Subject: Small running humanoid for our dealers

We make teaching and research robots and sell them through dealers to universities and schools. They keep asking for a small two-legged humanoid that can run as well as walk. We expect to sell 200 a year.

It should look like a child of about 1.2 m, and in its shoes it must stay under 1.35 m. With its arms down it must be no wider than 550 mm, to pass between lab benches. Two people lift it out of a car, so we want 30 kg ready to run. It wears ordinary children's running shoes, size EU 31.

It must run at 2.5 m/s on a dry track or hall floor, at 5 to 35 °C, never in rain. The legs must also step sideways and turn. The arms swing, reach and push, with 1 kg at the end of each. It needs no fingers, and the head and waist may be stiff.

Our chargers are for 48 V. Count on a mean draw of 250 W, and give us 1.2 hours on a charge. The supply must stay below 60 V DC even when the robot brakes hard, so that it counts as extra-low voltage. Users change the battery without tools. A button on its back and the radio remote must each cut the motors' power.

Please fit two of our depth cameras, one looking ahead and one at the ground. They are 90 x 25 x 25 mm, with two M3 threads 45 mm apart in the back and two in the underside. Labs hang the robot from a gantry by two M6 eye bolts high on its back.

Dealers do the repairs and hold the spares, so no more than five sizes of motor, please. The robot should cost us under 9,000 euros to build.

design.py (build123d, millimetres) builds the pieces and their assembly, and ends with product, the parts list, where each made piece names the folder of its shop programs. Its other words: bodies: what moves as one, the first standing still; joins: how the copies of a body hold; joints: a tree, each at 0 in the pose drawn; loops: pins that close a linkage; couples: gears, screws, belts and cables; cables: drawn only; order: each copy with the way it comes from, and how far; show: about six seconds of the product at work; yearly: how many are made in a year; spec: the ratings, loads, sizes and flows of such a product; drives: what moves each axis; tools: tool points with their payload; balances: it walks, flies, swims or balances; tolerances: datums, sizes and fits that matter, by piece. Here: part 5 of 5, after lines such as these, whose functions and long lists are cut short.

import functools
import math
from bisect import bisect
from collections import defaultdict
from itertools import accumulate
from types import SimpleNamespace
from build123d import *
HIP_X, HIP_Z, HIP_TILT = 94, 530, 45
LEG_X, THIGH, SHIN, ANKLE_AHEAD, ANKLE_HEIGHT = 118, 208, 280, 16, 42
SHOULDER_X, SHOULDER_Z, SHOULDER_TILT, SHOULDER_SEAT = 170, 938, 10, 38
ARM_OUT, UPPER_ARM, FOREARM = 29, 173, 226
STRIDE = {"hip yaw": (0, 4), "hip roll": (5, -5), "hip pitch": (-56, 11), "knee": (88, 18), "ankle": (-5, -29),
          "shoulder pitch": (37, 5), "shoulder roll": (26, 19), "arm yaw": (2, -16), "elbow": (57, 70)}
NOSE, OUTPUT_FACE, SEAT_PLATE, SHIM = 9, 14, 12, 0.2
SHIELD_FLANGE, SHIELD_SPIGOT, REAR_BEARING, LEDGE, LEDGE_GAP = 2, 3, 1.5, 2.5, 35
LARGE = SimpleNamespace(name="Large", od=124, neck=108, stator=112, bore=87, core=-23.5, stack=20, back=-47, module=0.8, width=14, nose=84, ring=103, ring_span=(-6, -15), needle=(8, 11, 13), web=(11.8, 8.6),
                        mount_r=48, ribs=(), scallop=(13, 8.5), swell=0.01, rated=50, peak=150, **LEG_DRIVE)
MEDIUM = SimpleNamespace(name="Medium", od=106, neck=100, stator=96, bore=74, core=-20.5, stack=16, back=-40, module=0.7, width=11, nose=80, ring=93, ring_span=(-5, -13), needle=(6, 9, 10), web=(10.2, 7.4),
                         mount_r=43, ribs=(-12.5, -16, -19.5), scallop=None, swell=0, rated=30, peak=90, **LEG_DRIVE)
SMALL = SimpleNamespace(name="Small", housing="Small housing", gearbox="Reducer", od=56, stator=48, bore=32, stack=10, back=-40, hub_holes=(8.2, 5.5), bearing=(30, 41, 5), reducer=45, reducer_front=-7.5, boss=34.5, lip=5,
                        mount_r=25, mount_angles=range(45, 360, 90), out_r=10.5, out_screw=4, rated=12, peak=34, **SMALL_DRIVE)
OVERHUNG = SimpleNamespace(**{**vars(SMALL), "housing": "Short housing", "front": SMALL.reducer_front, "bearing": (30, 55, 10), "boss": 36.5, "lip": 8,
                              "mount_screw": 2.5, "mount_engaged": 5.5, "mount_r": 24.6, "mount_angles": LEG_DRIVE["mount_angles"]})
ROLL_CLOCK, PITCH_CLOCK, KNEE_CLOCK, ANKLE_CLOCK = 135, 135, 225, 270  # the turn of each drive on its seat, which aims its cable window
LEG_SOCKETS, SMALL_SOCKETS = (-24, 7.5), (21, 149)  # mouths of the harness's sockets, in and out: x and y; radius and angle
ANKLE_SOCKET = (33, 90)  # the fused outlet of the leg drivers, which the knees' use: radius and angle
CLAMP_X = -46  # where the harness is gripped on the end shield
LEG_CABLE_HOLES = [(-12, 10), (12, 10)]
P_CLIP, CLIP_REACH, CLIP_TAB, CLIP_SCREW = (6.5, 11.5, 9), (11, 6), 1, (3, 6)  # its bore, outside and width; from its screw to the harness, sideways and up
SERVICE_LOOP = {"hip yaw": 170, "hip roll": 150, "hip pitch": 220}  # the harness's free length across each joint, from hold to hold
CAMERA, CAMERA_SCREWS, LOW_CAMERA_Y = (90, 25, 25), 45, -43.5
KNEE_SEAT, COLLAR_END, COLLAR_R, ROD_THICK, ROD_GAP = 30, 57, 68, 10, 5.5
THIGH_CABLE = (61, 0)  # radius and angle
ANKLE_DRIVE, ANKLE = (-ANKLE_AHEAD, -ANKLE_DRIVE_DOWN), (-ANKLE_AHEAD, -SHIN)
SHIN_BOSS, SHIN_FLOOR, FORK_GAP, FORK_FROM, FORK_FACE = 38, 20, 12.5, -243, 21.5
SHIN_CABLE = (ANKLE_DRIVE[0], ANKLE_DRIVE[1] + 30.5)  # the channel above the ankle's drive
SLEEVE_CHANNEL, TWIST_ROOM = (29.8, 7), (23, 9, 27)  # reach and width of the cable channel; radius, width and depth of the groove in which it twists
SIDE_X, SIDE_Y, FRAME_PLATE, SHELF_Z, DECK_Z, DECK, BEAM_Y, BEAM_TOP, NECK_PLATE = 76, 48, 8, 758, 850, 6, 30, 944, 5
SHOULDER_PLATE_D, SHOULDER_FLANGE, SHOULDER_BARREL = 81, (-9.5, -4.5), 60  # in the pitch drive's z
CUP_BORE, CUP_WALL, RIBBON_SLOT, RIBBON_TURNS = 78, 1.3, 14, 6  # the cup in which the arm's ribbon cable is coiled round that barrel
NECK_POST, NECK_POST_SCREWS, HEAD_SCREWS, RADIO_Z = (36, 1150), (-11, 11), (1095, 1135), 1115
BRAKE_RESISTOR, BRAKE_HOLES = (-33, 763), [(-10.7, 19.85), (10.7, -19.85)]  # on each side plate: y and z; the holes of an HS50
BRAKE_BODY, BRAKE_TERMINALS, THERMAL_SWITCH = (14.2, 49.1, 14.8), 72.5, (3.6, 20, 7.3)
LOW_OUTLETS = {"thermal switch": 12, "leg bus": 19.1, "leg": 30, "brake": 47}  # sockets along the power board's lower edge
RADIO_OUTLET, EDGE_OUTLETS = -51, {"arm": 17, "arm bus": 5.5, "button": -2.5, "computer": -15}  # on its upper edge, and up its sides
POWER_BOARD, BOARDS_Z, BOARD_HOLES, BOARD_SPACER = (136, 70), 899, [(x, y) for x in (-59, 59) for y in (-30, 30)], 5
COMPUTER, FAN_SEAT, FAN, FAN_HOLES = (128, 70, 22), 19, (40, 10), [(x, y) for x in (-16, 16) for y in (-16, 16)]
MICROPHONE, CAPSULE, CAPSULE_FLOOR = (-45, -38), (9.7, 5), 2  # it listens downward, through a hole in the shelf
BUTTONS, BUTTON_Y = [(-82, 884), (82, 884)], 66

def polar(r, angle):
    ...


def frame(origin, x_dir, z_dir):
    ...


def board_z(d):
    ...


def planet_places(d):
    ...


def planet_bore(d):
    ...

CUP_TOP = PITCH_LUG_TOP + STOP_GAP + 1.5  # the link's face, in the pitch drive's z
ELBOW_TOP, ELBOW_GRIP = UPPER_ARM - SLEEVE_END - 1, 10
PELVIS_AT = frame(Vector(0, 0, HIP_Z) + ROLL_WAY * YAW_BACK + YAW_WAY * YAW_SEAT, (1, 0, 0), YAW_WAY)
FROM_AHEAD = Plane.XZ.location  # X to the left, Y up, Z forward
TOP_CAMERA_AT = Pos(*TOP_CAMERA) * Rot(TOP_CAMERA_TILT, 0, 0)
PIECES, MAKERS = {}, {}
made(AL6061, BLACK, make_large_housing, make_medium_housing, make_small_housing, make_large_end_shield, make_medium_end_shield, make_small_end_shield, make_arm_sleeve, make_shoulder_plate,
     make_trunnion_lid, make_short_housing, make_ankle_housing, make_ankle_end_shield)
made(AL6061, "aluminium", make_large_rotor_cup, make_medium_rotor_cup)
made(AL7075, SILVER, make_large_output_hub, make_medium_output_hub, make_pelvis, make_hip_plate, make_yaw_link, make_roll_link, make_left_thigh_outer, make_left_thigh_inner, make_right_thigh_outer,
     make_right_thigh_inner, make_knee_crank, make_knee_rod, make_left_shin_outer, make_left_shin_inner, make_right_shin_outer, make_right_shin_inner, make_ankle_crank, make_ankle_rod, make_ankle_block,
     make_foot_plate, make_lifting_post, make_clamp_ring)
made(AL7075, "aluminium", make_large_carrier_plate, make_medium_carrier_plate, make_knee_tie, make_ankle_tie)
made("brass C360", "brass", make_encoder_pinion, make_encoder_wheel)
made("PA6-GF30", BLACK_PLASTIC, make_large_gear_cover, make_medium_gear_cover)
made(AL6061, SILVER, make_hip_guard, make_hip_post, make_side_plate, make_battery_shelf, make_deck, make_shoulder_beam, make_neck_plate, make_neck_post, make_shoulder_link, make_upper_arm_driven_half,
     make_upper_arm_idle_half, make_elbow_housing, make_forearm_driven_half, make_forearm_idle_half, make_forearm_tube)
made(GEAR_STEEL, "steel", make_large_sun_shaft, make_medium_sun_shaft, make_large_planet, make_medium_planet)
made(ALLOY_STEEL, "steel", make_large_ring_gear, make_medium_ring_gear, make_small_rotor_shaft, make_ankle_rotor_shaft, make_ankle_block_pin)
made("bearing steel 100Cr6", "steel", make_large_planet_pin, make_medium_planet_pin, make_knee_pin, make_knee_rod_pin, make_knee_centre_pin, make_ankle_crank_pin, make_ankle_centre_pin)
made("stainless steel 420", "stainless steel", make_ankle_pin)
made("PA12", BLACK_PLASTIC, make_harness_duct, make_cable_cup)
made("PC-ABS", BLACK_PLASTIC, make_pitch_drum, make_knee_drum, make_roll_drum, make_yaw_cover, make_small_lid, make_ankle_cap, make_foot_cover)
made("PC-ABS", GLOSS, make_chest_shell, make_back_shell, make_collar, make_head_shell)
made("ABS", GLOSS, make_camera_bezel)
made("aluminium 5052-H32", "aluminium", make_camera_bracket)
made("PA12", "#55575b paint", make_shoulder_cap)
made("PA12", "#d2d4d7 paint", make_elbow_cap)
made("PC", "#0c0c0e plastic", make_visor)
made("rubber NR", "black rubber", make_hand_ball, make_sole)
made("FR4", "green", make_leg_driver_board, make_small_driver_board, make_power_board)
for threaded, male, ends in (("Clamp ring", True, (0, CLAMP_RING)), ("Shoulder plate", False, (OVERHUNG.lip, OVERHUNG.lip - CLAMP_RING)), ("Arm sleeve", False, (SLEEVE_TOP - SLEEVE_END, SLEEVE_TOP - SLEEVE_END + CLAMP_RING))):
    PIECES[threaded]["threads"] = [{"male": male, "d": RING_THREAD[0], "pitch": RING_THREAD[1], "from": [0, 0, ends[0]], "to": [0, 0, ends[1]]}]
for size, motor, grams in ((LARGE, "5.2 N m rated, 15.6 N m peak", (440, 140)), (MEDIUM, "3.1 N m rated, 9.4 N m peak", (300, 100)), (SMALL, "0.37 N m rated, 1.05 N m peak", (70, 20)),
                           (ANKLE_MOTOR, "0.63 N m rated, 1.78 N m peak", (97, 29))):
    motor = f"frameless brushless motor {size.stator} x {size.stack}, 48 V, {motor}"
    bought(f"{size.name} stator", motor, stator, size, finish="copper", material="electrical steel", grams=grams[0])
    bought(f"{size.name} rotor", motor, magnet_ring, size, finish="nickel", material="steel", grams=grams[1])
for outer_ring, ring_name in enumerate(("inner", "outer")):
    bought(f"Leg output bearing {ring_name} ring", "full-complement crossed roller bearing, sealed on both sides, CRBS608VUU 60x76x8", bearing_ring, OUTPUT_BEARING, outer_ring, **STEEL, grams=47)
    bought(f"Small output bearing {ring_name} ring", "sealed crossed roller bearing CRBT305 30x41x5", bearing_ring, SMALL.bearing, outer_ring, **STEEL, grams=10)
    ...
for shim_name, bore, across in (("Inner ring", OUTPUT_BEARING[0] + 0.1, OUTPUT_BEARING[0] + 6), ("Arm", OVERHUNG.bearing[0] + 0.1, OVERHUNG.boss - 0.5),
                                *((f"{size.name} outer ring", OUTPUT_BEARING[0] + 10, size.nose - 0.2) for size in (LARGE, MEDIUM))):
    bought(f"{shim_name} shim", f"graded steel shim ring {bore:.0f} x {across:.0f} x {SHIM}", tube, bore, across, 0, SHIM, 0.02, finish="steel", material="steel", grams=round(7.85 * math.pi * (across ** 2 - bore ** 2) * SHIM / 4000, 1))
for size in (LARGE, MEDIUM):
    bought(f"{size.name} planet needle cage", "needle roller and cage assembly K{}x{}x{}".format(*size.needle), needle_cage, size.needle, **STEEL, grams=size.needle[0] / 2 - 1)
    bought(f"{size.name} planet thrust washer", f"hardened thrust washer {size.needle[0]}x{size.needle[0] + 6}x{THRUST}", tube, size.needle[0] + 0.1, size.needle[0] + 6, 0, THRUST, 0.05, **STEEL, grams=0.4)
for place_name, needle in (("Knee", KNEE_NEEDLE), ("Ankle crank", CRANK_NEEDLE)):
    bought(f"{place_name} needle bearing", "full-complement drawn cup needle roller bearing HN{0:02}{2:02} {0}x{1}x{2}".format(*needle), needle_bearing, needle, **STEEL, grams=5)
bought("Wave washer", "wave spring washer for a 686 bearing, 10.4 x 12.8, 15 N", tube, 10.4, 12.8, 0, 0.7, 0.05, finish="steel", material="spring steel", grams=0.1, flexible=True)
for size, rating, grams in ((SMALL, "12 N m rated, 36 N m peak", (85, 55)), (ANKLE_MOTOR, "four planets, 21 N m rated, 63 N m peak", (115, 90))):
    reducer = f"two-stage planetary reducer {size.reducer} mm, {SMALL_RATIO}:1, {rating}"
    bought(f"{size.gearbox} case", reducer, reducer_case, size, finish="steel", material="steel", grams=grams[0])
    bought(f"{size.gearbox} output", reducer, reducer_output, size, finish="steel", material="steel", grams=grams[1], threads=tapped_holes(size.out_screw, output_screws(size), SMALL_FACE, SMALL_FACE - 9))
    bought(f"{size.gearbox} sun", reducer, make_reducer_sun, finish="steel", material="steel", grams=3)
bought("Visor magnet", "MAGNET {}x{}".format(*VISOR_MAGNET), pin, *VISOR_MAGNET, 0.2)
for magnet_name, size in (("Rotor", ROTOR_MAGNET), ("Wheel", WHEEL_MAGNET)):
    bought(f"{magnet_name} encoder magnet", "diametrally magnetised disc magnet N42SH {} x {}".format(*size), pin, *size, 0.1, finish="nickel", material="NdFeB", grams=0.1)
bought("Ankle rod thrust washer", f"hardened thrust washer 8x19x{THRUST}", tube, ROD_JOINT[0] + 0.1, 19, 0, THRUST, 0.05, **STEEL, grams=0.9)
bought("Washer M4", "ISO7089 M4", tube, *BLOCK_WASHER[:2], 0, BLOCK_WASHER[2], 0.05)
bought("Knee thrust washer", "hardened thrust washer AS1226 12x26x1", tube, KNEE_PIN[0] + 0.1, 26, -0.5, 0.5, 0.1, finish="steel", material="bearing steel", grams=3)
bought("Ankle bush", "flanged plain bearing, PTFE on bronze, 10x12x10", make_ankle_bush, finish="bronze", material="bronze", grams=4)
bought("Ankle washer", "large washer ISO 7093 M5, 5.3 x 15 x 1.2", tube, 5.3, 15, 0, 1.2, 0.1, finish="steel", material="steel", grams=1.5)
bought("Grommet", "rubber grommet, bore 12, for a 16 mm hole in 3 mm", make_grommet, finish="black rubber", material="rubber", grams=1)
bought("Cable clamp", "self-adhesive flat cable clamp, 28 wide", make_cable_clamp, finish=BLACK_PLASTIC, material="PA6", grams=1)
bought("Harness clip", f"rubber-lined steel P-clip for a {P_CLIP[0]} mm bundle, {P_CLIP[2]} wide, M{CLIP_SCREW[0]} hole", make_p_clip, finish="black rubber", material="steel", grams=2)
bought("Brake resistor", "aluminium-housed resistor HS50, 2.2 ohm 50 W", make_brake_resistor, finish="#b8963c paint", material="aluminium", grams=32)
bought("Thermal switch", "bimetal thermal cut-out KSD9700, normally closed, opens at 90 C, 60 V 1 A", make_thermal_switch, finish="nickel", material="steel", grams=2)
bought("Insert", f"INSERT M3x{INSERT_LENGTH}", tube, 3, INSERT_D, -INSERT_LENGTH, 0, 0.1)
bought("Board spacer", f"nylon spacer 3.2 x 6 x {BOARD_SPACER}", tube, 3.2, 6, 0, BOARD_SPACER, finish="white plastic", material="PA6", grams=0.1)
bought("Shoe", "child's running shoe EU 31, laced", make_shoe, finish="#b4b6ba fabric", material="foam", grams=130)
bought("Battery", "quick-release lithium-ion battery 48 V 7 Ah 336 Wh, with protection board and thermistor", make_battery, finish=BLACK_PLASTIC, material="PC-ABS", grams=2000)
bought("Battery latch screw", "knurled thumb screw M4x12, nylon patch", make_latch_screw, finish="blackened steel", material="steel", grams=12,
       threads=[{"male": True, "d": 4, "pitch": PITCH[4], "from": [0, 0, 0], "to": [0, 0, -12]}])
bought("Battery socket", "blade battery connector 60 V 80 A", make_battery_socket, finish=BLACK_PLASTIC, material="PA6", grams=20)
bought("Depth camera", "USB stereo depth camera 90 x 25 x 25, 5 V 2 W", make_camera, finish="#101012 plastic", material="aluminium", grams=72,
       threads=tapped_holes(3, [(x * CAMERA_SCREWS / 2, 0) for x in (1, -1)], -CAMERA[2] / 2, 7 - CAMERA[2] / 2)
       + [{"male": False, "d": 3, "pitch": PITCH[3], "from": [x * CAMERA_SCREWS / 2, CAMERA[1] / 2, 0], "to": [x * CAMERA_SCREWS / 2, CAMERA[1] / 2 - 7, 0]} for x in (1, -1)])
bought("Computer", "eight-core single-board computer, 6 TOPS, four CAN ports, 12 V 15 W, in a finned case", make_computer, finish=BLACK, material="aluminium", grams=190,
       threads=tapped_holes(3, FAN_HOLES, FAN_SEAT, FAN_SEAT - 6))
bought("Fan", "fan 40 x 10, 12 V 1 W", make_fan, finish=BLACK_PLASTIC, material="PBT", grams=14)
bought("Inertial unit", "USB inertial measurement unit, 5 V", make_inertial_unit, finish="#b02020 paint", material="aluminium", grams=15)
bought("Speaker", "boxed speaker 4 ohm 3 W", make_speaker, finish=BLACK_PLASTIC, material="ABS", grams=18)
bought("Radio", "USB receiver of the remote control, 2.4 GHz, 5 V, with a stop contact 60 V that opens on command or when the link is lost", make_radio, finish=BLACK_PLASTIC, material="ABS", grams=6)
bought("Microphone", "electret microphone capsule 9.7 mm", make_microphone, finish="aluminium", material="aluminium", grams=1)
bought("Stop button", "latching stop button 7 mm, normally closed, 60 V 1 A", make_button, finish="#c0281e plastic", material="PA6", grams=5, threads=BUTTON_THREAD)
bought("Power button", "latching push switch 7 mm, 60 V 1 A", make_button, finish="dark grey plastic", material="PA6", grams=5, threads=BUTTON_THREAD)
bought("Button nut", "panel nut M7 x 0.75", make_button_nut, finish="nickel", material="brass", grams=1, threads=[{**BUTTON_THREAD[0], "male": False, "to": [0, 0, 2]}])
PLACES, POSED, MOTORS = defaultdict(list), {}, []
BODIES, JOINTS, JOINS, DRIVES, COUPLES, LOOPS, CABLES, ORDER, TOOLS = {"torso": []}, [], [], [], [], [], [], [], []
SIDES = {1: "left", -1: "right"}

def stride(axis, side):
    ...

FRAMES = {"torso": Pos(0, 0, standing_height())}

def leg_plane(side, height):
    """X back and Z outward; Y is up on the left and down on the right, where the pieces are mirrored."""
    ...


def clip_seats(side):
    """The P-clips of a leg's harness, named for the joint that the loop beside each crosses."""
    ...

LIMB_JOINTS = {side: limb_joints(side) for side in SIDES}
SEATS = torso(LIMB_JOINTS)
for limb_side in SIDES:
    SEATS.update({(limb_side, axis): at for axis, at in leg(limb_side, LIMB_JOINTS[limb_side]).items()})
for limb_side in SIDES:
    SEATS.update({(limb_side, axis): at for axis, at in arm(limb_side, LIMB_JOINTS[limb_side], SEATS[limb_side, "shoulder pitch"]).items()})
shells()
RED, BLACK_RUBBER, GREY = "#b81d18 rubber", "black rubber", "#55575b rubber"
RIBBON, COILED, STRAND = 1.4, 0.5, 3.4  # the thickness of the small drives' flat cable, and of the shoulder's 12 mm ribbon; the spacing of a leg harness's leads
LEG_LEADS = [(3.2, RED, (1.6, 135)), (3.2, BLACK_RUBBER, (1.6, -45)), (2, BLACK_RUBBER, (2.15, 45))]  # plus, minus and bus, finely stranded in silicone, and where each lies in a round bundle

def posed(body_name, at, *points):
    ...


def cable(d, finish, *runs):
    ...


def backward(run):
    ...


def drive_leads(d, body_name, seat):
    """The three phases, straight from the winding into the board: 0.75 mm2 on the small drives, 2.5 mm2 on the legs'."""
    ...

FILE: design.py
def socket(d, body_name, seat, way):
    """The runs of a leg harness's three leads, from a drive's sockets through the clamp and its cover's window: as they lie side by side, and as plus, minus and bus.
    Both XT30s have their plus toward +y: it is the inner lead at the one and the middle lead at the other, where the round bundle lies a quarter turn back."""
    (x, y), z, rim = LEG_SOCKETS, board_z(d) - d.board_t - 2.2, -d.od / 2 - 6
    starts = [[(x, way * (y - 2.5), z)], [(x, way * (y + 2.5), z)], [(*polar(33, 180 - way * 43), z), (-34, way * 21, z)]]
    lanes = [(body_name, seat, *start, (CLAMP_X + 1, way * (y + k * STRAND), z), (rim, way * (y + k * STRAND), z)) for k, start in enumerate(starts, -1)]
    return SimpleNamespace(lanes=lanes, leads=[*lanes[:2][::-way], lanes[2]], turn=-90 if way > 0 else 0)


def harness(starts, ends, *middle):
    """Plus, minus and the bus's twisted pair, laced side by side. middle: (body, place, the way across, the way from minus to plus, point, point, ...)."""
    for (k, pole), start, end, (d, finish, _) in zip(((-0.5, 0.5), (-0.5, -0.5), (1, 0)), starts, ends.leads, LEG_LEADS):
        cable(d, finish, start, *[(body_name, at * Pos((Vector(across) * k + Vector(pair) * pole) * STRAND), *points) for body_name, at, across, pair, *points in middle], backward(end))


def bundle(starts, ends, *stops):
    """The same leads, laced into a round bundle along stops. It turns evenly from the way they lie in one window to that in the next."""
    first, last = ([posed(*run)[-1][1] for run in runs] for runs in (starts.lanes, ends.lanes))
    line, across, sections = [first[1], *(p for _, p in stops), last[1]], first[2] - first[0], []
    for before, (body_name, here), after in zip(line, stops, line[2:]):
        way = ((here - before).normalized() + (after - here).normalized()).normalized()
        across -= way * across.dot(way)
        sections.append((body_name, FRAMES[body_name].inverse() * frame(here, across, way)))
    turn = ((across.get_signed_angle(last[2] - last[0], way) + ends.turn - starts.turn + 180) % 360 - 180) / (len(stops) - 1)
    for start, end, (d, finish, (r, angle)) in zip(starts.leads, ends.leads, LEG_LEADS):
        cable(d, finish, start, *[(body_name, at, polar(r, angle + starts.turn + k * turn)) for k, (body_name, at) in enumerate(sections)], backward(end))


def in_clip(body_name, at, way):
    """The stops at a P-clip's two ends."""
    (reach, high), half = CLIP_REACH, way * P_CLIP[2] / 2
    return posed(body_name, at, (reach, -half, high), (reach, half, high))


def hanging(length, first, second, sag):
    """The stops of a length of harness that is free between two holds. It leaves each of them straight, as far as its length lets it, and leans aside by sag."""
    ((_, behind), (on, start)), ((moves, end), (_, beyond)) = first[-2:], second[:2]
    sag, spans, least, most = (FRAMES[on] * Pos(sag)).position - FRAMES[on].position, round(length / 12), 0, length
    while most - least > 0.01:
        reach = (least + most) / 2
        leave, arrive = (start - behind).normalized() * reach, (end - beyond).normalized() * reach
        line = Edge.make_bezier(start, start + leave, start + leave * 1.5 + sag, end + arrive * 1.5 + sag, end + arrive, end)
        least, most = (reach, most) if line.length < length else (least, reach)
    carried = spans if on == moves else round(spans * 0.65)
    return [(on, line @ (k / spans)) for k in range(1, carried)]


def leg_cables(side):
    joints, board = LIMB_JOINTS[side], FROM_AHEAD * Pos(0, BOARDS_Z, BEAM_Y + FRAME_PLATE + BOARD_SPACER + 4.2)
    t, yaw_link, roll_link, thigh, shin, here = "torso", *(joints[axis].moves for axis in ("hip yaw", "hip roll", "hip pitch", "knee")), Location()
    ports = lambda d, axis, way: socket(d, joints[axis].on if axis != "knee" else thigh, SEATS[side, axis], way * side)
    mirror = lambda *points: [(side * x, y, z) for x, y, z in points]
    low, (hole_x, hole_y) = -POWER_BOARD[1] / 2, LEG_CABLE_HOLES[1]
    outlet = [(t, board, *mirror((x, low - out, 0), (x, low - out - 12, proud))) for x, out, proud in ((LOW_OUTLETS["leg"] - 2.5 * side, 5, 0.5), (LOW_OUTLETS["leg"] + 2.5 * side, 5, 0.5), (LOW_OUTLETS["leg bus"], 0, 4.5))]
    half_twist = [(t, here, (0, -1, 0), (*polar(1, 180 - 45 * k), 0), (side * (24 - 3 * k), -52, 796 - 12 * k)) for k in range(5)]  # both outlets have their plus toward -x
    harness(outlet, ports(MEDIUM, "hip yaw", 1), *half_twist, (t, PELVIS_AT, (0, -1, 0), (0, -side, 0), *mirror((11, -6, 66), (19, -7, 51))))
    plane, _ = leg_plane(side, HIP_Z)
    on = lambda r, angle, z: (polar(r, angle)[0], side * polar(r, angle)[1], z)
    clips, free = clip_seats(side), lambda length, first, second, sag: hanging(length, first, second, *mirror(sag))

    # Hip yaw: down through the grommet to the pelvis's clip, in a loop that lies ahead of the yaw link and rolls round it, and from the link's clip along the roll drum
    grommet, ends = posed(t, PELVIS_AT, *mirror((17, 9, 39), (hole_x, hole_y + 1, 15), (hole_x - 1, hole_y + 2, -2))), ports(MEDIUM, "hip roll", 1)
    first, second = in_clip(t, clips["before yaw"], -side), in_clip(yaw_link, clips["after yaw"], -side)
    bundle(ports(MEDIUM, "hip yaw", -1), ends, *grommet, *free(37, grommet, first, (-1, 6, -4)), *first, *free(SERVICE_LOOP["hip yaw"], first, second, (30, 0, -20)), *second,
           *free(116, second, posed(*backward(ends.lanes[1])), (-24, 6, 24)))

    # Hip roll: along the roll drum to the yaw link's lower clip, and in a loop under it to the pitch drive's clamp
    starts, first, ends = ports(MEDIUM, "hip roll", -1), in_clip(yaw_link, clips["before roll"], side), ports(LARGE, "hip pitch", 1)
    bundle(starts, ends, *free(73, posed(*starts.lanes[1]), first, (-17, -5, 0)), *first, *free(SERVICE_LOOP["hip roll"], first, posed(*backward(ends.lanes[1])), (0, 40, 0)))

    # Hip pitch: over the pitch drum to the roll link's clip, in a loop that hangs behind the thigh and rolls round it, and from the thigh's clip over the knee drum
    starts, ends = ports(LARGE, "hip pitch", -1), ports(LARGE, "knee", 1)
    first, second = in_clip(roll_link, clips["before pitch"], -side), in_clip(thigh, clips["after pitch"], -side)
    bundle(starts, ends, *free(76, posed(*starts.lanes[1]), first, (-6, 8, 23)), *first, *free(SERVICE_LOOP["hip pitch"], first, second, (0, 50, 10)), *second,
           *free(68, second, posed(*backward(ends.lanes[1])), (-2, -1, 20)))

    # The ankle's flat cable: inward inside the knee drum, in a slack loop through the thigh, round the knee pin, and outward along the channel above the drive
    flat = lambda *points: [(x, side * y, z) for x, y, z in points]
    (cx, cy), (ax, ay), (r, angle), flange = SHIN_CABLE, ANKLE_DRIVE, ANKLE_SOCKET, KNEE_SEAT - LARGE.back + SHIELD_FLANGE
    start, top = KNEE_CLOCK - side * angle, flange + LEDGE + LARGE.board_t + 1
    rim = [on(radius, start - side * by, z) for radius, by, z in ((r, 0, top), (44, 0, top), (54, 6, flange + 3.5), (61, 12, flange + 1.8), (63.7, 16, flange - 4), (63.7, 19, flange - 14))]
    sweep = (side * (start - THIGH_CABLE[1])) % 360 - 19
    count = round(sweep / 15)
    round_housing = [on(62, start - side * (19 + sweep * k / count), flange - 20 - (flange - KNEE_SEAT - 30) * k / (count - 1)) for k in range(1, count)]
    loop = flat((55, -10, 13), (38, -42, 12), (14, -80, 14), (-14, -92, 20), (-33, -108, 22), (-24, -127, 20), (-5, -138, 11), (2, -152, 2), (4, -166, 0))
    channel = flat((15, 1, 0), (11, -14, 0), (-2, -20, 0), (cx + 3, -24, 0.3), (cx, cy + 5.5, 1.5), (cx, cy + 1.7, 7), (cx, cy + 1.5, 14), (cx, cy + 1.5, SHIN_BOSS), (cx, cy + 1.5, 46), (cx + 2, cy - 2.5, 52.5), (ax + 9, ay + 16, 53.5))
    cable(RIBBON, BLACK_RUBBER, (thigh, plane, *rim, *round_housing, on(*THIGH_CABLE, KNEE_SEAT + 1), on(*THIGH_CABLE, KNEE_SEAT - 6), *loop), (shin, leg_plane(side, HIP_Z - THIGH)[0], *channel))


def arm_cables(side):
    joints, t, here = LIMB_JOINTS[side], "torso", Location()
    shoulder, upper, housing = (joints[axis].moves for axis in ("shoulder pitch", "shoulder roll", "arm yaw"))
    x, y = polar(SMALL_SOCKETS[0] - 3, SMALL_SOCKETS[1])
    z = board_z(SMALL) - SMALL.board_t - 3
    port = lambda axis, way, *more: (joints[axis].on, SEATS[side, axis], (x, way * y, z), *[(u, way * v, w) for u, v, w in more])
    mirror = lambda *points: [(side * x, y, z) for x, y, z in points]
    edge, face = POWER_BOARD[0] / 2, -BEAM_Y - FRAME_PLATE - BOARD_SPACER - 4.2
    for d, outlet, out, drop in ((3, "arm", 5, 0), (2, "arm bus", 0, 4)):
        start = mirror((edge + out, face, BOARDS_Z + EDGE_OUTLETS[outlet]), (edge + 13, face, BOARDS_Z + EDGE_OUTLETS[outlet] - 2), (88 + drop, face + 3, 896 - drop), (88 + drop, -30, 882 - drop))
        cable(d, BLACK_RUBBER, (t, here, *start), backward(port("shoulder pitch", -side, (-30, 9, z - drop / 2))))

    # Along the pitch drive, through the plate's notch, and coiled in the cup: between barrel and cup its 1.3 m wind and unwind by 370 degrees. Then round the roll drive to its lid
    seat, fork = SEATS[side, "shoulder pitch"], frame((side * SHOULDER_X, 0, SHOULDER_Z), (side, 0, 0), (0, -side, 0))
    round_drive = lambda angle, z: (*polar(30.4, angle + SHOULDER_TILT), z)
    inner, outer, middle, turned = SHOULDER_BARREL / 2 + 0.6, CUP_BORE / 2 - 0.8, (SHOULDER_FLANGE[1] + OVERHUNG.lip + 1) / 2, side * stride("shoulder pitch", side)
    sweep, count = 360 * RIBBON_TURNS + turned - 40, 12 * RIBBON_TURNS
    spiral = lambda k, back=0: (*polar(inner + (outer - inner) * k / count, 200 + sweep * k / count - back), middle)
    cable(COILED, BLACK_RUBBER, port("shoulder pitch", side, (-26, 9, z), (-31, 6, z + 7)), (t, seat, (-inner - 0.6, 0, -28), (-inner - 0.6, 0, -12), (-inner - 0.4, -0.5, -4), *map(spiral, range(count // 2))),
          (shoulder, seat, *[spiral(k, turned) for k in range(count // 2, count + 1)], (0.7 - outer, 2, OVERHUNG.lip), (0.9 - outer, 0, CUP_TOP + 2)),
          (shoulder, fork, (-17, -40, -5), (-13, -37, -17), round_drive(-100, -25), round_drive(-72, -25), round_drive(-48, -25)), backward(port("shoulder roll", 1, (-21.5, 8.5, z), (-25.8, 13.5, z))))
    cable(RIBBON, BLACK_RUBBER, port("shoulder roll", -1, (-24, 8, z - 1)), (shoulder, fork, round_drive(3, -22), round_drive(5, -8), round_drive(-2, 10)), (upper, fork, (30, -20, 14), (ARM_OUT + 8 * side, -32, 2 + 2 * side), (ARM_OUT + 2 * side, -41, -5 * side)),
          backward(port("arm yaw", 1, (-11, 9, z - 1))))

    # Down the sleeve's channel, and coiled in the groove of the elbow housing
    barrel = frame((side * (SHOULDER_X + ARM_OUT), 0, SHOULDER_Z - UPPER_ARM), (0, 1, 0), (0, 0, 1))
    (r, _, depth), channel, top = TWIST_ROOM, -SMALL.od / 2 - 1, ELBOW_TOP
    start = 90 - stride("arm yaw", side) * side
    sweep = 720 + (90 - start + 30) % 360 - 30
    coil = [(*polar(r, start + sweep * k / 22), top - 5 - (depth - 9) * k / 22) for k in range(1, 22)]
    cable(RIBBON, BLACK_RUBBER, port("arm yaw", -1, (-24, 5, z - 0.5), (channel, 0, z + 5.5), (channel, 0, z + 9), (channel, 0, -6), (channel, 0, OVERHUNG.lip - 3), (channel + 0.4, 0, OVERHUNG.lip + 1), (channel + 2.8, 0, OVERHUNG.lip + 3.6)),
          (housing, barrel, *coil, (*polar(r, 87), top - depth), (0, r, top - depth - 8), (0, r + 1, SMALL.od / 2 - 1)), backward(port("elbow", 1)))


def torso_cables():
    t, here, edge, front, back, side = "torso", Location(), POWER_BOARD[0] / 2, -BEAM_Y - FRAME_PLATE - BOARD_SPACER - 4, BEAM_Y + FRAME_PLATE + 9, 52
    for x, finish in ((-3.6, RED), (3.6, BLACK_RUBBER)):
        cable(4.6, finish, (t, here, (x, -39, SHELF_Z + DECK + 22), (x, -40, 800), (x, front - 1.5, 845), (x, front - 1.5, BOARDS_Z - POWER_BOARD[1] / 2)))
    for way, (button_x, button_z) in zip((1, -1), BUTTONS):
        z, b = (BOARDS_Z + EDGE_OUTLETS[outlet] for outlet in ("computer", "button"))
        cable(3, GREY if way > 0 else RED, (t, here, *[(way * x, y, z) for x, y in ((edge - 2, front), (edge, front), (edge + 11.5, -36), (edge + 11, 0), (edge + 10, 36), (edge, back), (side, back))]))
        cable(2, BLACK_RUBBER, (t, here, (way * edge, front, b), (way * (edge + 7), front, b - 2), (way * 80, -36, 888), (way * 82, 0, 872), (-button_x, 38, button_z), (-button_x, BUTTON_Y - 14, button_z)))
        (y, z), low, axis = BRAKE_RESISTOR, BOARDS_Z - POWER_BOARD[1] / 2, SIDE_X + FRAME_PLATE + BRAKE_BODY[2] / 2
        for x, finish, down in ((2.5, RED, [(78, -55, 828), (axis - 1, y - 12, z + 47), (axis, y - 1.5, z + 35)]),
                                (-2.5, BLACK_RUBBER, [(62, -56, 815), (83, -55, 780), (axis - 2, -50, z - 22), (axis, y - 10, z - 34), (axis, y - 1.5, z - 35)])):
            run = [(LOW_OUTLETS["brake"] + x, front, low - 5), (LOW_OUTLETS["brake"] + x, front - 1.5, low - 17), *down]
            cable(2.8, finish, (t, here, *[(way * u, v, w) for u, v, w in run]))
        flank = y + (BRAKE_BODY[0] + THERMAL_SWITCH[0]) / 2
        run = [(LOW_OUTLETS["thermal switch"], front, low), (LOW_OUTLETS["thermal switch"] + 1, front, 852), (22, -42, 838), (58, -42, 822), (78, -32, 812), (axis + 1, flank + 1, 797), (axis + 1, flank, z + THERMAL_SWITCH[1] / 2)]
        for apart in (-0.65, 0.65):
            cable(1, GREY, (t, here, *[(way * (u + apart), v, w + apart * (0 < k < len(run) - 1)) for k, (u, v, w) in enumerate(run)]))
    cable(2, BLACK_RUBBER, (t, here, (RADIO_OUTLET, front, BOARDS_Z + POWER_BOARD[1] / 2), (RADIO_OUTLET, front + 1, 944), (RADIO_OUTLET, -34, 962), (-30, -16, 982), (-11, -8.5, 1005), (-8, -8, 1040), (-7, -7.5, RADIO_Z - 14)))
    top, port = BOARDS_Z + COMPUTER[1] / 2, lambda way, z: [(way * 80, 42, z - 3), (way * 66, back, z), (way * side, back, z)]
    cable(3.5, BLACK_RUBBER, (t, here, (40, back, top), (40, back - 1, top + 10), (40, 30, top + 23), (39, -10, top + 36)), (t, TOP_CAMERA_AT, (37, CAMERA[1] / 2 + 10, 0), (37, CAMERA[1] / 2, 0)))
    cable(3.5, BLACK_RUBBER, (t, PELVIS_AT, (0, LOW_CAMERA_Y + CAMERA[1] / 2, 42), (0, 0, 42), (0, 45, 39)), (t, here, (-20, 30, 738), (-66, 26, 738), (-88, 21, 758), (-89, 22, 785), (-89, 30, 850), *port(-1, 874)))
    cable(2.5, BLACK_RUBBER, (t, here, (10.5, 8, DECK_Z + DECK + 6), (25, 9, 863), (62, 16, 866), (77, 32, 872), (66, back, 876), (side, back, 876)))
    cable(2.5, BLACK_RUBBER, (t, here, (-8, back, top), (-8, back - 1, top + 12), (-8, 26, 975), (-6, 14, 1016), (0, 0, 1040), (6, -8, 1062), (7, -7.5, RADIO_Z - 14)))
    for apart, finish in ((Pos(0, -1.2, -1), RED), (Pos(0, 1.2, 0), BLACK_RUBBER)):
        cable(1.5, finish, (t, apart, (20, 39, 752), (32, 39, 751), (72, 28, 742), (88, 21, 760), (89, 22, 785), (89, 30, 848), *port(1, 871)))
        cable(1, finish, (t, apart, (*MICROPHONE, SHELF_Z + CAPSULE_FLOOR + CAPSULE[1] + 0.5), (MICROPHONE[0] - 2, MICROPHONE[1], 775), (-62, -38, 798), (-74, -36, 820), (-81, -28, 825), (-89, -10, 834), (-89, 16, 852), *port(-1, 870)))
    cable(1.5, RED, (t, here, (7.5, back + 15, BOARDS_Z + FAN[0] / 2), (7.5, back + 13.5, BOARDS_Z + 26), (7.5, back + 5, BOARDS_Z + 30)))


torso_cables()
for motor in MOTORS:
    drive_leads(*motor)
for limb_side in SIDES:
    leg_cables(limb_side)
    arm_cables(limb_side)

def copies(piece):
    shape = MAKERS[piece]()
    return [at * shape for at in PLACES[piece]]


if __name__ == "__main__":
    assembly = Compound(children=[
        *copies("Pelvis"),  # Pelvis
        *copies("Grommet"),  # Grommet
        *copies("Medium housing"),  # Medium housing
        *copies("Leg output bearing inner ring"),  # Leg output bearing inner ring
        *copies("Leg output bearing outer ring"),  # Leg output bearing outer ring
        *copies("Medium output hub"),  # Medium output hub
        *copies("Rotor bearing inner ring"),  # Rotor bearing inner ring
        *copies("Rotor bearing outer ring"),  # Rotor bearing outer ring
        *copies("Medium planet pin"),  # Medium planet pin
        *copies("Medium planet thrust washer"),  # Medium planet thrust washer
        *copies("Medium ring gear"),  # Medium ring gear
        *copies("Medium planet needle cage"),  # Medium planet needle cage
        *copies("Medium planet"),  # Medium planet
        *copies("Medium carrier plate"),  # Medium carrier plate
        *copies("Countersunk screw M4x10, nylon patch"),  # Countersunk screw M4x10, nylon patch
        *copies("Medium sun shaft"),  # Medium sun shaft
        *copies("Medium gear cover"),  # Medium gear cover
        *copies("Medium rotor cup"),  # Medium rotor cup
        *copies("Medium rotor"),  # Medium rotor
        *copies("Medium stator"),  # Medium stator
        *copies("Medium end shield"),  # Medium end shield
        *copies("Wave washer"),  # Wave washer
        *copies("Encoder bearing inner ring"),  # Encoder bearing inner ring
        *copies("Encoder bearing outer ring"),  # Encoder bearing outer ring
        *copies("Encoder wheel"),  # Encoder wheel
        *copies("Wheel encoder magnet"),  # Wheel encoder magnet
        *copies("Cable clamp"),  # Cable clamp
        *copies("Cap screw M3x8, nylon patch"),  # Cap screw M3x8, nylon patch
        *copies("Encoder pinion"),  # Encoder pinion
        *copies("Rotor encoder magnet"),  # Rotor encoder magnet
        *copies("Leg driver board"),  # Leg driver board
        *copies("Cap screw M2.5x6, nylon patch"),  # Cap screw M2.5x6, nylon patch
        *copies("Yaw cover"),  # Yaw cover
        *copies("Cap screw M3x12, nylon patch"),  # Cap screw M3x12, nylon patch
        *copies("Medium outer ring shim"),  # Medium outer ring shim
        *copies("Inner ring shim"),  # Inner ring shim
        *copies("Countersunk screw M4x25, nylon patch"),  # Countersunk screw M4x25, nylon patch
        *copies("Hip guard"),  # Hip guard
        *copies("Dowel pin 3x10"),  # Dowel pin 3x10
        *copies("Hip post"),  # Hip post
        *copies("Hip plate"),  # Hip plate
        *copies("Side plate"),  # Side plate
        *copies("Countersunk screw M4x16, nylon patch"),  # Countersunk screw M4x16, nylon patch
        *copies("Brake resistor"),  # Brake resistor
        *copies("Thermal switch"),  # Thermal switch
        *copies("Depth camera"),  # Depth camera
        *copies("Countersunk screw M3x10, nylon patch"),  # Countersunk screw M3x10, nylon patch
        *copies("Camera bezel"),  # Camera bezel
        *copies("Countersunk screw M4x60, nylon patch"),  # Countersunk screw M4x60, nylon patch
        *copies("Countersunk screw M3x12, nylon patch"),  # Countersunk screw M3x12, nylon patch
        *copies("Battery shelf"),  # Battery shelf
        *copies("Microphone"),  # Microphone
        *copies("Battery socket"),  # Battery socket
        *copies("Speaker"),  # Speaker
        *copies("Cap screw M3x16, nylon patch"),  # Cap screw M3x16, nylon patch
        *copies("Deck"),  # Deck
        *copies("Shoulder beam"),  # Shoulder beam
        *copies("Lifting post"),  # Lifting post
        *copies("Countersunk screw M6x16, nylon patch"),  # Countersunk screw M6x16, nylon patch
        *copies("Countersunk screw M4x12, nylon patch"),  # Countersunk screw M4x12, nylon patch
        *copies("Inertial unit"),  # Inertial unit
        *copies("Board spacer"),  # Board spacer
        *copies("Power board"),  # Power board
        *copies("Computer"),  # Computer
        *copies("Fan"),  # Fan
        *copies("Cap screw M3x14, nylon patch"),  # Cap screw M3x14, nylon patch
        *copies("Neck plate"),  # Neck plate
        *copies("Neck post"),  # Neck post
        *copies("Camera bracket"),  # Camera bracket
        *copies("Cap screw M3x6, nylon patch"),  # Cap screw M3x6, nylon patch
        *copies("Shoulder plate"),  # Shoulder plate
        *copies("Short housing"),  # Short housing
        *copies("Reducer case"),  # Reducer case
        *copies("Reducer output"),  # Reducer output
        *copies("Reducer sun"),  # Reducer sun
        *copies("Small rotor shaft"),  # Small rotor shaft
        *copies("Small rotor"),  # Small rotor
        *copies("Small stator"),  # Small stator
        *copies("Small end shield"),  # Small end shield
        *copies("Cap screw M2x6, nylon patch"),  # Cap screw M2x6, nylon patch
        *copies("Small driver board"),  # Small driver board
        *copies("Small lid"),  # Small lid
        *copies("Cap screw M2x12, nylon patch"),  # Cap screw M2x12, nylon patch
        *copies("Countersunk screw M2.5x8, nylon patch"),  # Countersunk screw M2.5x8, nylon patch
        *copies("Arm bearing inner ring"),  # Arm bearing inner ring
        *copies("Arm bearing outer ring"),  # Arm bearing outer ring
        *copies("Clamp ring"),  # Clamp ring
        *copies("Yaw link"),  # Yaw link
        *copies("Countersunk screw M5x20, nylon patch"),  # Countersunk screw M5x20, nylon patch
        *copies("Roll drum"),  # Roll drum
        *copies("Harness clip"),  # Harness clip
        *copies("Roll link"),  # Roll link
        *copies("Large housing"),  # Large housing
        *copies("Large output hub"),  # Large output hub
        *copies("Large planet pin"),  # Large planet pin
        *copies("Large planet thrust washer"),  # Large planet thrust washer
        *copies("Large ring gear"),  # Large ring gear
        *copies("Large planet needle cage"),  # Large planet needle cage
        *copies("Large planet"),  # Large planet
        *copies("Large carrier plate"),  # Large carrier plate
        *copies("Large sun shaft"),  # Large sun shaft
        *copies("Large gear cover"),  # Large gear cover
        *copies("Large rotor cup"),  # Large rotor cup
        *copies("Large rotor"),  # Large rotor
        *copies("Large stator"),  # Large stator
        *copies("Large end shield"),  # Large end shield
        *copies("Pitch drum"),  # Pitch drum
        *copies("Large outer ring shim"),  # Large outer ring shim
        *copies("Cap screw M4x20, nylon patch"),  # Cap screw M4x20, nylon patch
        *copies("Harness duct"),  # Harness duct
        *copies("Left thigh inner"),  # Left thigh inner
        *copies("Knee needle bearing"),  # Knee needle bearing
        *copies("Left thigh outer"),  # Left thigh outer
        *copies("Knee crank"),  # Knee crank
        *copies("Knee rod pin"),  # Knee rod pin
        *copies("Knee centre pin"),  # Knee centre pin
        *copies("Dowel pin 4x12"),  # Dowel pin 4x12
        *copies("Knee pin"),  # Knee pin
        *copies("Knee thrust washer"),  # Knee thrust washer
        *copies("Left shin outer"),  # Left shin outer
        *copies("Ankle housing"),  # Ankle housing
        *copies("Ankle output bearing inner ring"),  # Ankle output bearing inner ring
        *copies("Ankle output bearing outer ring"),  # Ankle output bearing outer ring
        *copies("Ankle reducer case"),  # Ankle reducer case
        *copies("Ankle reducer output"),  # Ankle reducer output
        *copies("Ankle reducer sun"),  # Ankle reducer sun
        *copies("Ankle rotor shaft"),  # Ankle rotor shaft
        *copies("Ankle rotor"),  # Ankle rotor
        *copies("Ankle stator"),  # Ankle stator
        *copies("Ankle end shield"),  # Ankle end shield
        *copies("Ankle cap"),  # Ankle cap
        *copies("Ankle crank"),  # Ankle crank
        *copies("Ankle crank pin"),  # Ankle crank pin
        *copies("Ankle centre pin"),  # Ankle centre pin
        *copies("Cap screw M5x12, nylon patch"),  # Cap screw M5x12, nylon patch
        *copies("Ankle rod thrust washer"),  # Ankle rod thrust washer
        *copies("Ankle block"),  # Ankle block
        *copies("Ankle bush"),  # Ankle bush
        *copies("Foot plate"),  # Foot plate
        *copies("Sole"),  # Sole
        *copies("Foot cover"),  # Foot cover
        *copies("Ankle rod"),  # Ankle rod
        *copies("Ankle rod bearing inner ring"),  # Ankle rod bearing inner ring
        *copies("Ankle rod bearing outer ring"),  # Ankle rod bearing outer ring
        *copies("Ankle block pin"),  # Ankle block pin
        *copies("Washer M4"),  # Washer M4
        *copies("Button screw M4x6, nylon patch"),  # Button screw M4x6, nylon patch
        *copies("Ankle tie"),  # Ankle tie
        *copies("Knee rod"),  # Knee rod
        *copies("Left shin inner"),  # Left shin inner
        *copies("Ankle crank needle bearing"),  # Ankle crank needle bearing
        *copies("Ankle pin"),  # Ankle pin
        *copies("Ankle washer"),  # Ankle washer
        *copies("Button screw M5x10, nylon patch"),  # Button screw M5x10, nylon patch
        *copies("Knee tie"),  # Knee tie
        *copies("Cap screw M4x30, nylon patch"),  # Cap screw M4x30, nylon patch
        *copies("Cap screw M3x35, nylon patch"),  # Cap screw M3x35, nylon patch
        *copies("Knee drum"),  # Knee drum
        *copies("Shoe"),  # Shoe
        *copies("Right thigh inner"),  # Right thigh inner
        *copies("Right thigh outer"),  # Right thigh outer
        *copies("Right shin outer"),  # Right shin outer
        *copies("Right shin inner"),  # Right shin inner
        *copies("Shoulder link"),  # Shoulder link
        *copies("Cable cup"),  # Cable cup
        *copies("Arm shim"),  # Arm shim
        *copies("Cap screw M4x14, nylon patch"),  # Cap screw M4x14, nylon patch
        *copies("Small housing"),  # Small housing
        *copies("Small output bearing inner ring"),  # Small output bearing inner ring
        *copies("Small output bearing outer ring"),  # Small output bearing outer ring
        *copies("Trunnion lid"),  # Trunnion lid
        *copies("Upper arm driven half"),  # Upper arm driven half
        *copies("Cap screw M4x12, nylon patch"),  # Cap screw M4x12, nylon patch
        *copies("Upper arm idle half"),  # Upper arm idle half
        *copies("Cheek bearing inner ring"),  # Cheek bearing inner ring
        *copies("Cheek bearing outer ring"),  # Cheek bearing outer ring
        *copies("Shoulder cap"),  # Shoulder cap
        *copies("Cap screw M3x20, nylon patch"),  # Cap screw M3x20, nylon patch
        *copies("Arm sleeve"),  # Arm sleeve
        *copies("Elbow housing"),  # Elbow housing
        *copies("Cap screw M4x16, nylon patch"),  # Cap screw M4x16, nylon patch
        *copies("Forearm driven half"),  # Forearm driven half
        *copies("Forearm tube"),  # Forearm tube
        *copies("Forearm idle half"),  # Forearm idle half
        *copies("Elbow cap"),  # Elbow cap
        *copies("Cap screw M3x40, nylon patch"),  # Cap screw M3x40, nylon patch
        *copies("Hand ball"),  # Hand ball
        *copies("Chest shell"),  # Chest shell
        *copies("Insert"),  # Insert
        *copies("Collar"),  # Collar
        *copies("Back shell"),  # Back shell
        *copies("Stop button"),  # Stop button
        *copies("Button nut"),  # Button nut
        *copies("Power button"),  # Power button
        *copies("Cap screw M3x10, nylon patch"),  # Cap screw M3x10, nylon patch
        *copies("Head shell"),  # Head shell
        *copies("Visor magnet"),  # Visor magnet
        *copies("Radio"),  # Radio
        *copies("Visor"),  # Visor
        *copies("Battery"),  # Battery
        *copies("Battery latch screw"),  # Battery latch screw
    ])


def posture(seconds, **angles):
    return {"move": {f"{SIDES[side]} {axis.replace('_', ' ')}": pair[side < 0] - stride(axis.replace("_", " "), side) for axis, pair in angles.items() for side in SIDES}, "seconds": seconds}


def running(seconds, way):
    return posture(seconds, **{axis.replace(" ", "_"): pair[::way] for axis, pair in STRIDE.items()})


def needle_tolerances(d):
    """The races of the planets' needles run with 0.006 to 0.023 of clearance, and their pins are only just tight in the hub."""
    sized = lambda size, *points: {"general": "ISO 2768-mK", "features": [{"at": p, "size": size} for p in points]}
    return {f"{d.name} planet": sized("H6", (planet_bore(d) / 2, 0, 0)), f"{d.name} planet pin": sized("h5", (d.needle[0] / 2, 0, -OUTPUT_FACE)),
            f"{d.name} output hub": sized("H6", *[(x, y, OUTPUT_FACE / 2) for x, y in planet_places(d)])}


product = {
    "name": "Noetix N2 bipedal humanoid robot",
    "yearly": 200,
    "pieces": {name: PIECES[name] for name in PLACES},
    "bodies": BODIES,
    "joins": JOINS,
    "joints": JOINTS,
    "loops": LOOPS,
    "couples": COUPLES,
    "drives": DRIVES,
    "tools": TOOLS,
    "balances": True,
    "tolerances": {**needle_tolerances(LARGE), **needle_tolerances(MEDIUM)},
    # Rails
    #   Battery, 48 V 7 Ah, 60 A peak > blade socket > 6 mm2 leads > XT60 > power board, 30 A fuse.
    #   Motors, 48 V, 25 A steady: the board's two MOSFETs, which the power button closes; the stop button, the radio's stop contact and the two thermal switches (all normally closed, in series) open them.
    #     Each leg 10 A steady, 30 A peak (20 A fuse, XT30, 2.5 mm2); each arm 2 A, 6 A peak (5 A fuse, 0.5 mm2, and a ribbon through the shoulder); each ankle 3 A, 12 A peak, by a 7 A fuse on the knee's driver.
    #     What the battery won't take when the joints brake, a chopper burns from 57.7 V in the two 2.2 ohm resistors: 3 kW in pulses, 60 W steady. Each has a 10 A fuse, and a thermal switch on its flank.
    #   12 V 3 A: 2 A fuse > the board's 75 V step-down converter > computer > fan. 5 V 2 A: the computer's USB > two cameras, inertial unit, radio.
    #   8 V and 3.3 V: made on each driver board, for its gates, controller and encoders.
    # Motors: each on the driver board at its own back, by three soldered phase leads (leg 20 A rated, 60 A peak; ankle 7 A, 21 A; arm 4 A, 12 A); no brakes.
    #   A limb's harness carries 48 V and one CAN bus from the power board through its drivers, in to out: hip yaw, roll, pitch, knee, ankle;
    #   shoulder pitch, roll, arm yaw, elbow. The four buses reach the computer by one lead from the power board.
    # Encoders: two chips under each driver board, over the magnets of pinion and wheel; the first commutates, and the two together give the joint's angle at power-up.
    # Speaker and microphone: the computer's audio. Power button, stop button, thermal switches and the radio's stop contact: a lead each to the power board.
    # A leg's harness crosses each hip joint in a service loop of the length in SERVICE_LOOP: yaw from the pelvis's P-clip to the yaw link's upper one,
    #   roll from the yaw link's lower one to the pitch drive's clamp, and pitch from the roll link's P-clip to the thigh's.
    "cables": CABLES,
    "order": ORDER,
    "show": [running(0.7, -1), running(0.7, 1), running(0.7, -1), running(0.7, 1),
             posture(1.4, hip_yaw=(-14, 4), hip_roll=(28, -5), hip_pitch=(-70, 11), knee=(115, 18), ankle=(25, -29), shoulder_pitch=(-60, -60), shoulder_roll=(95, 95), arm_yaw=(50, 50), elbow=(100, 100)),
             posture(1, hip_yaw=(14, 4), hip_roll=(8, -5), hip_pitch=(-60, 11), knee=(15, 18), ankle=(-25, -29), shoulder_pitch=(-20, -20), shoulder_roll=(30, 30), arm_yaw=(-20, -20), elbow=(15, 15)),
             running(0.8, 1)],
    "spec": {"grams": 30000, "volts": 48, "watts": 250, "run_hours": 1.2},
}
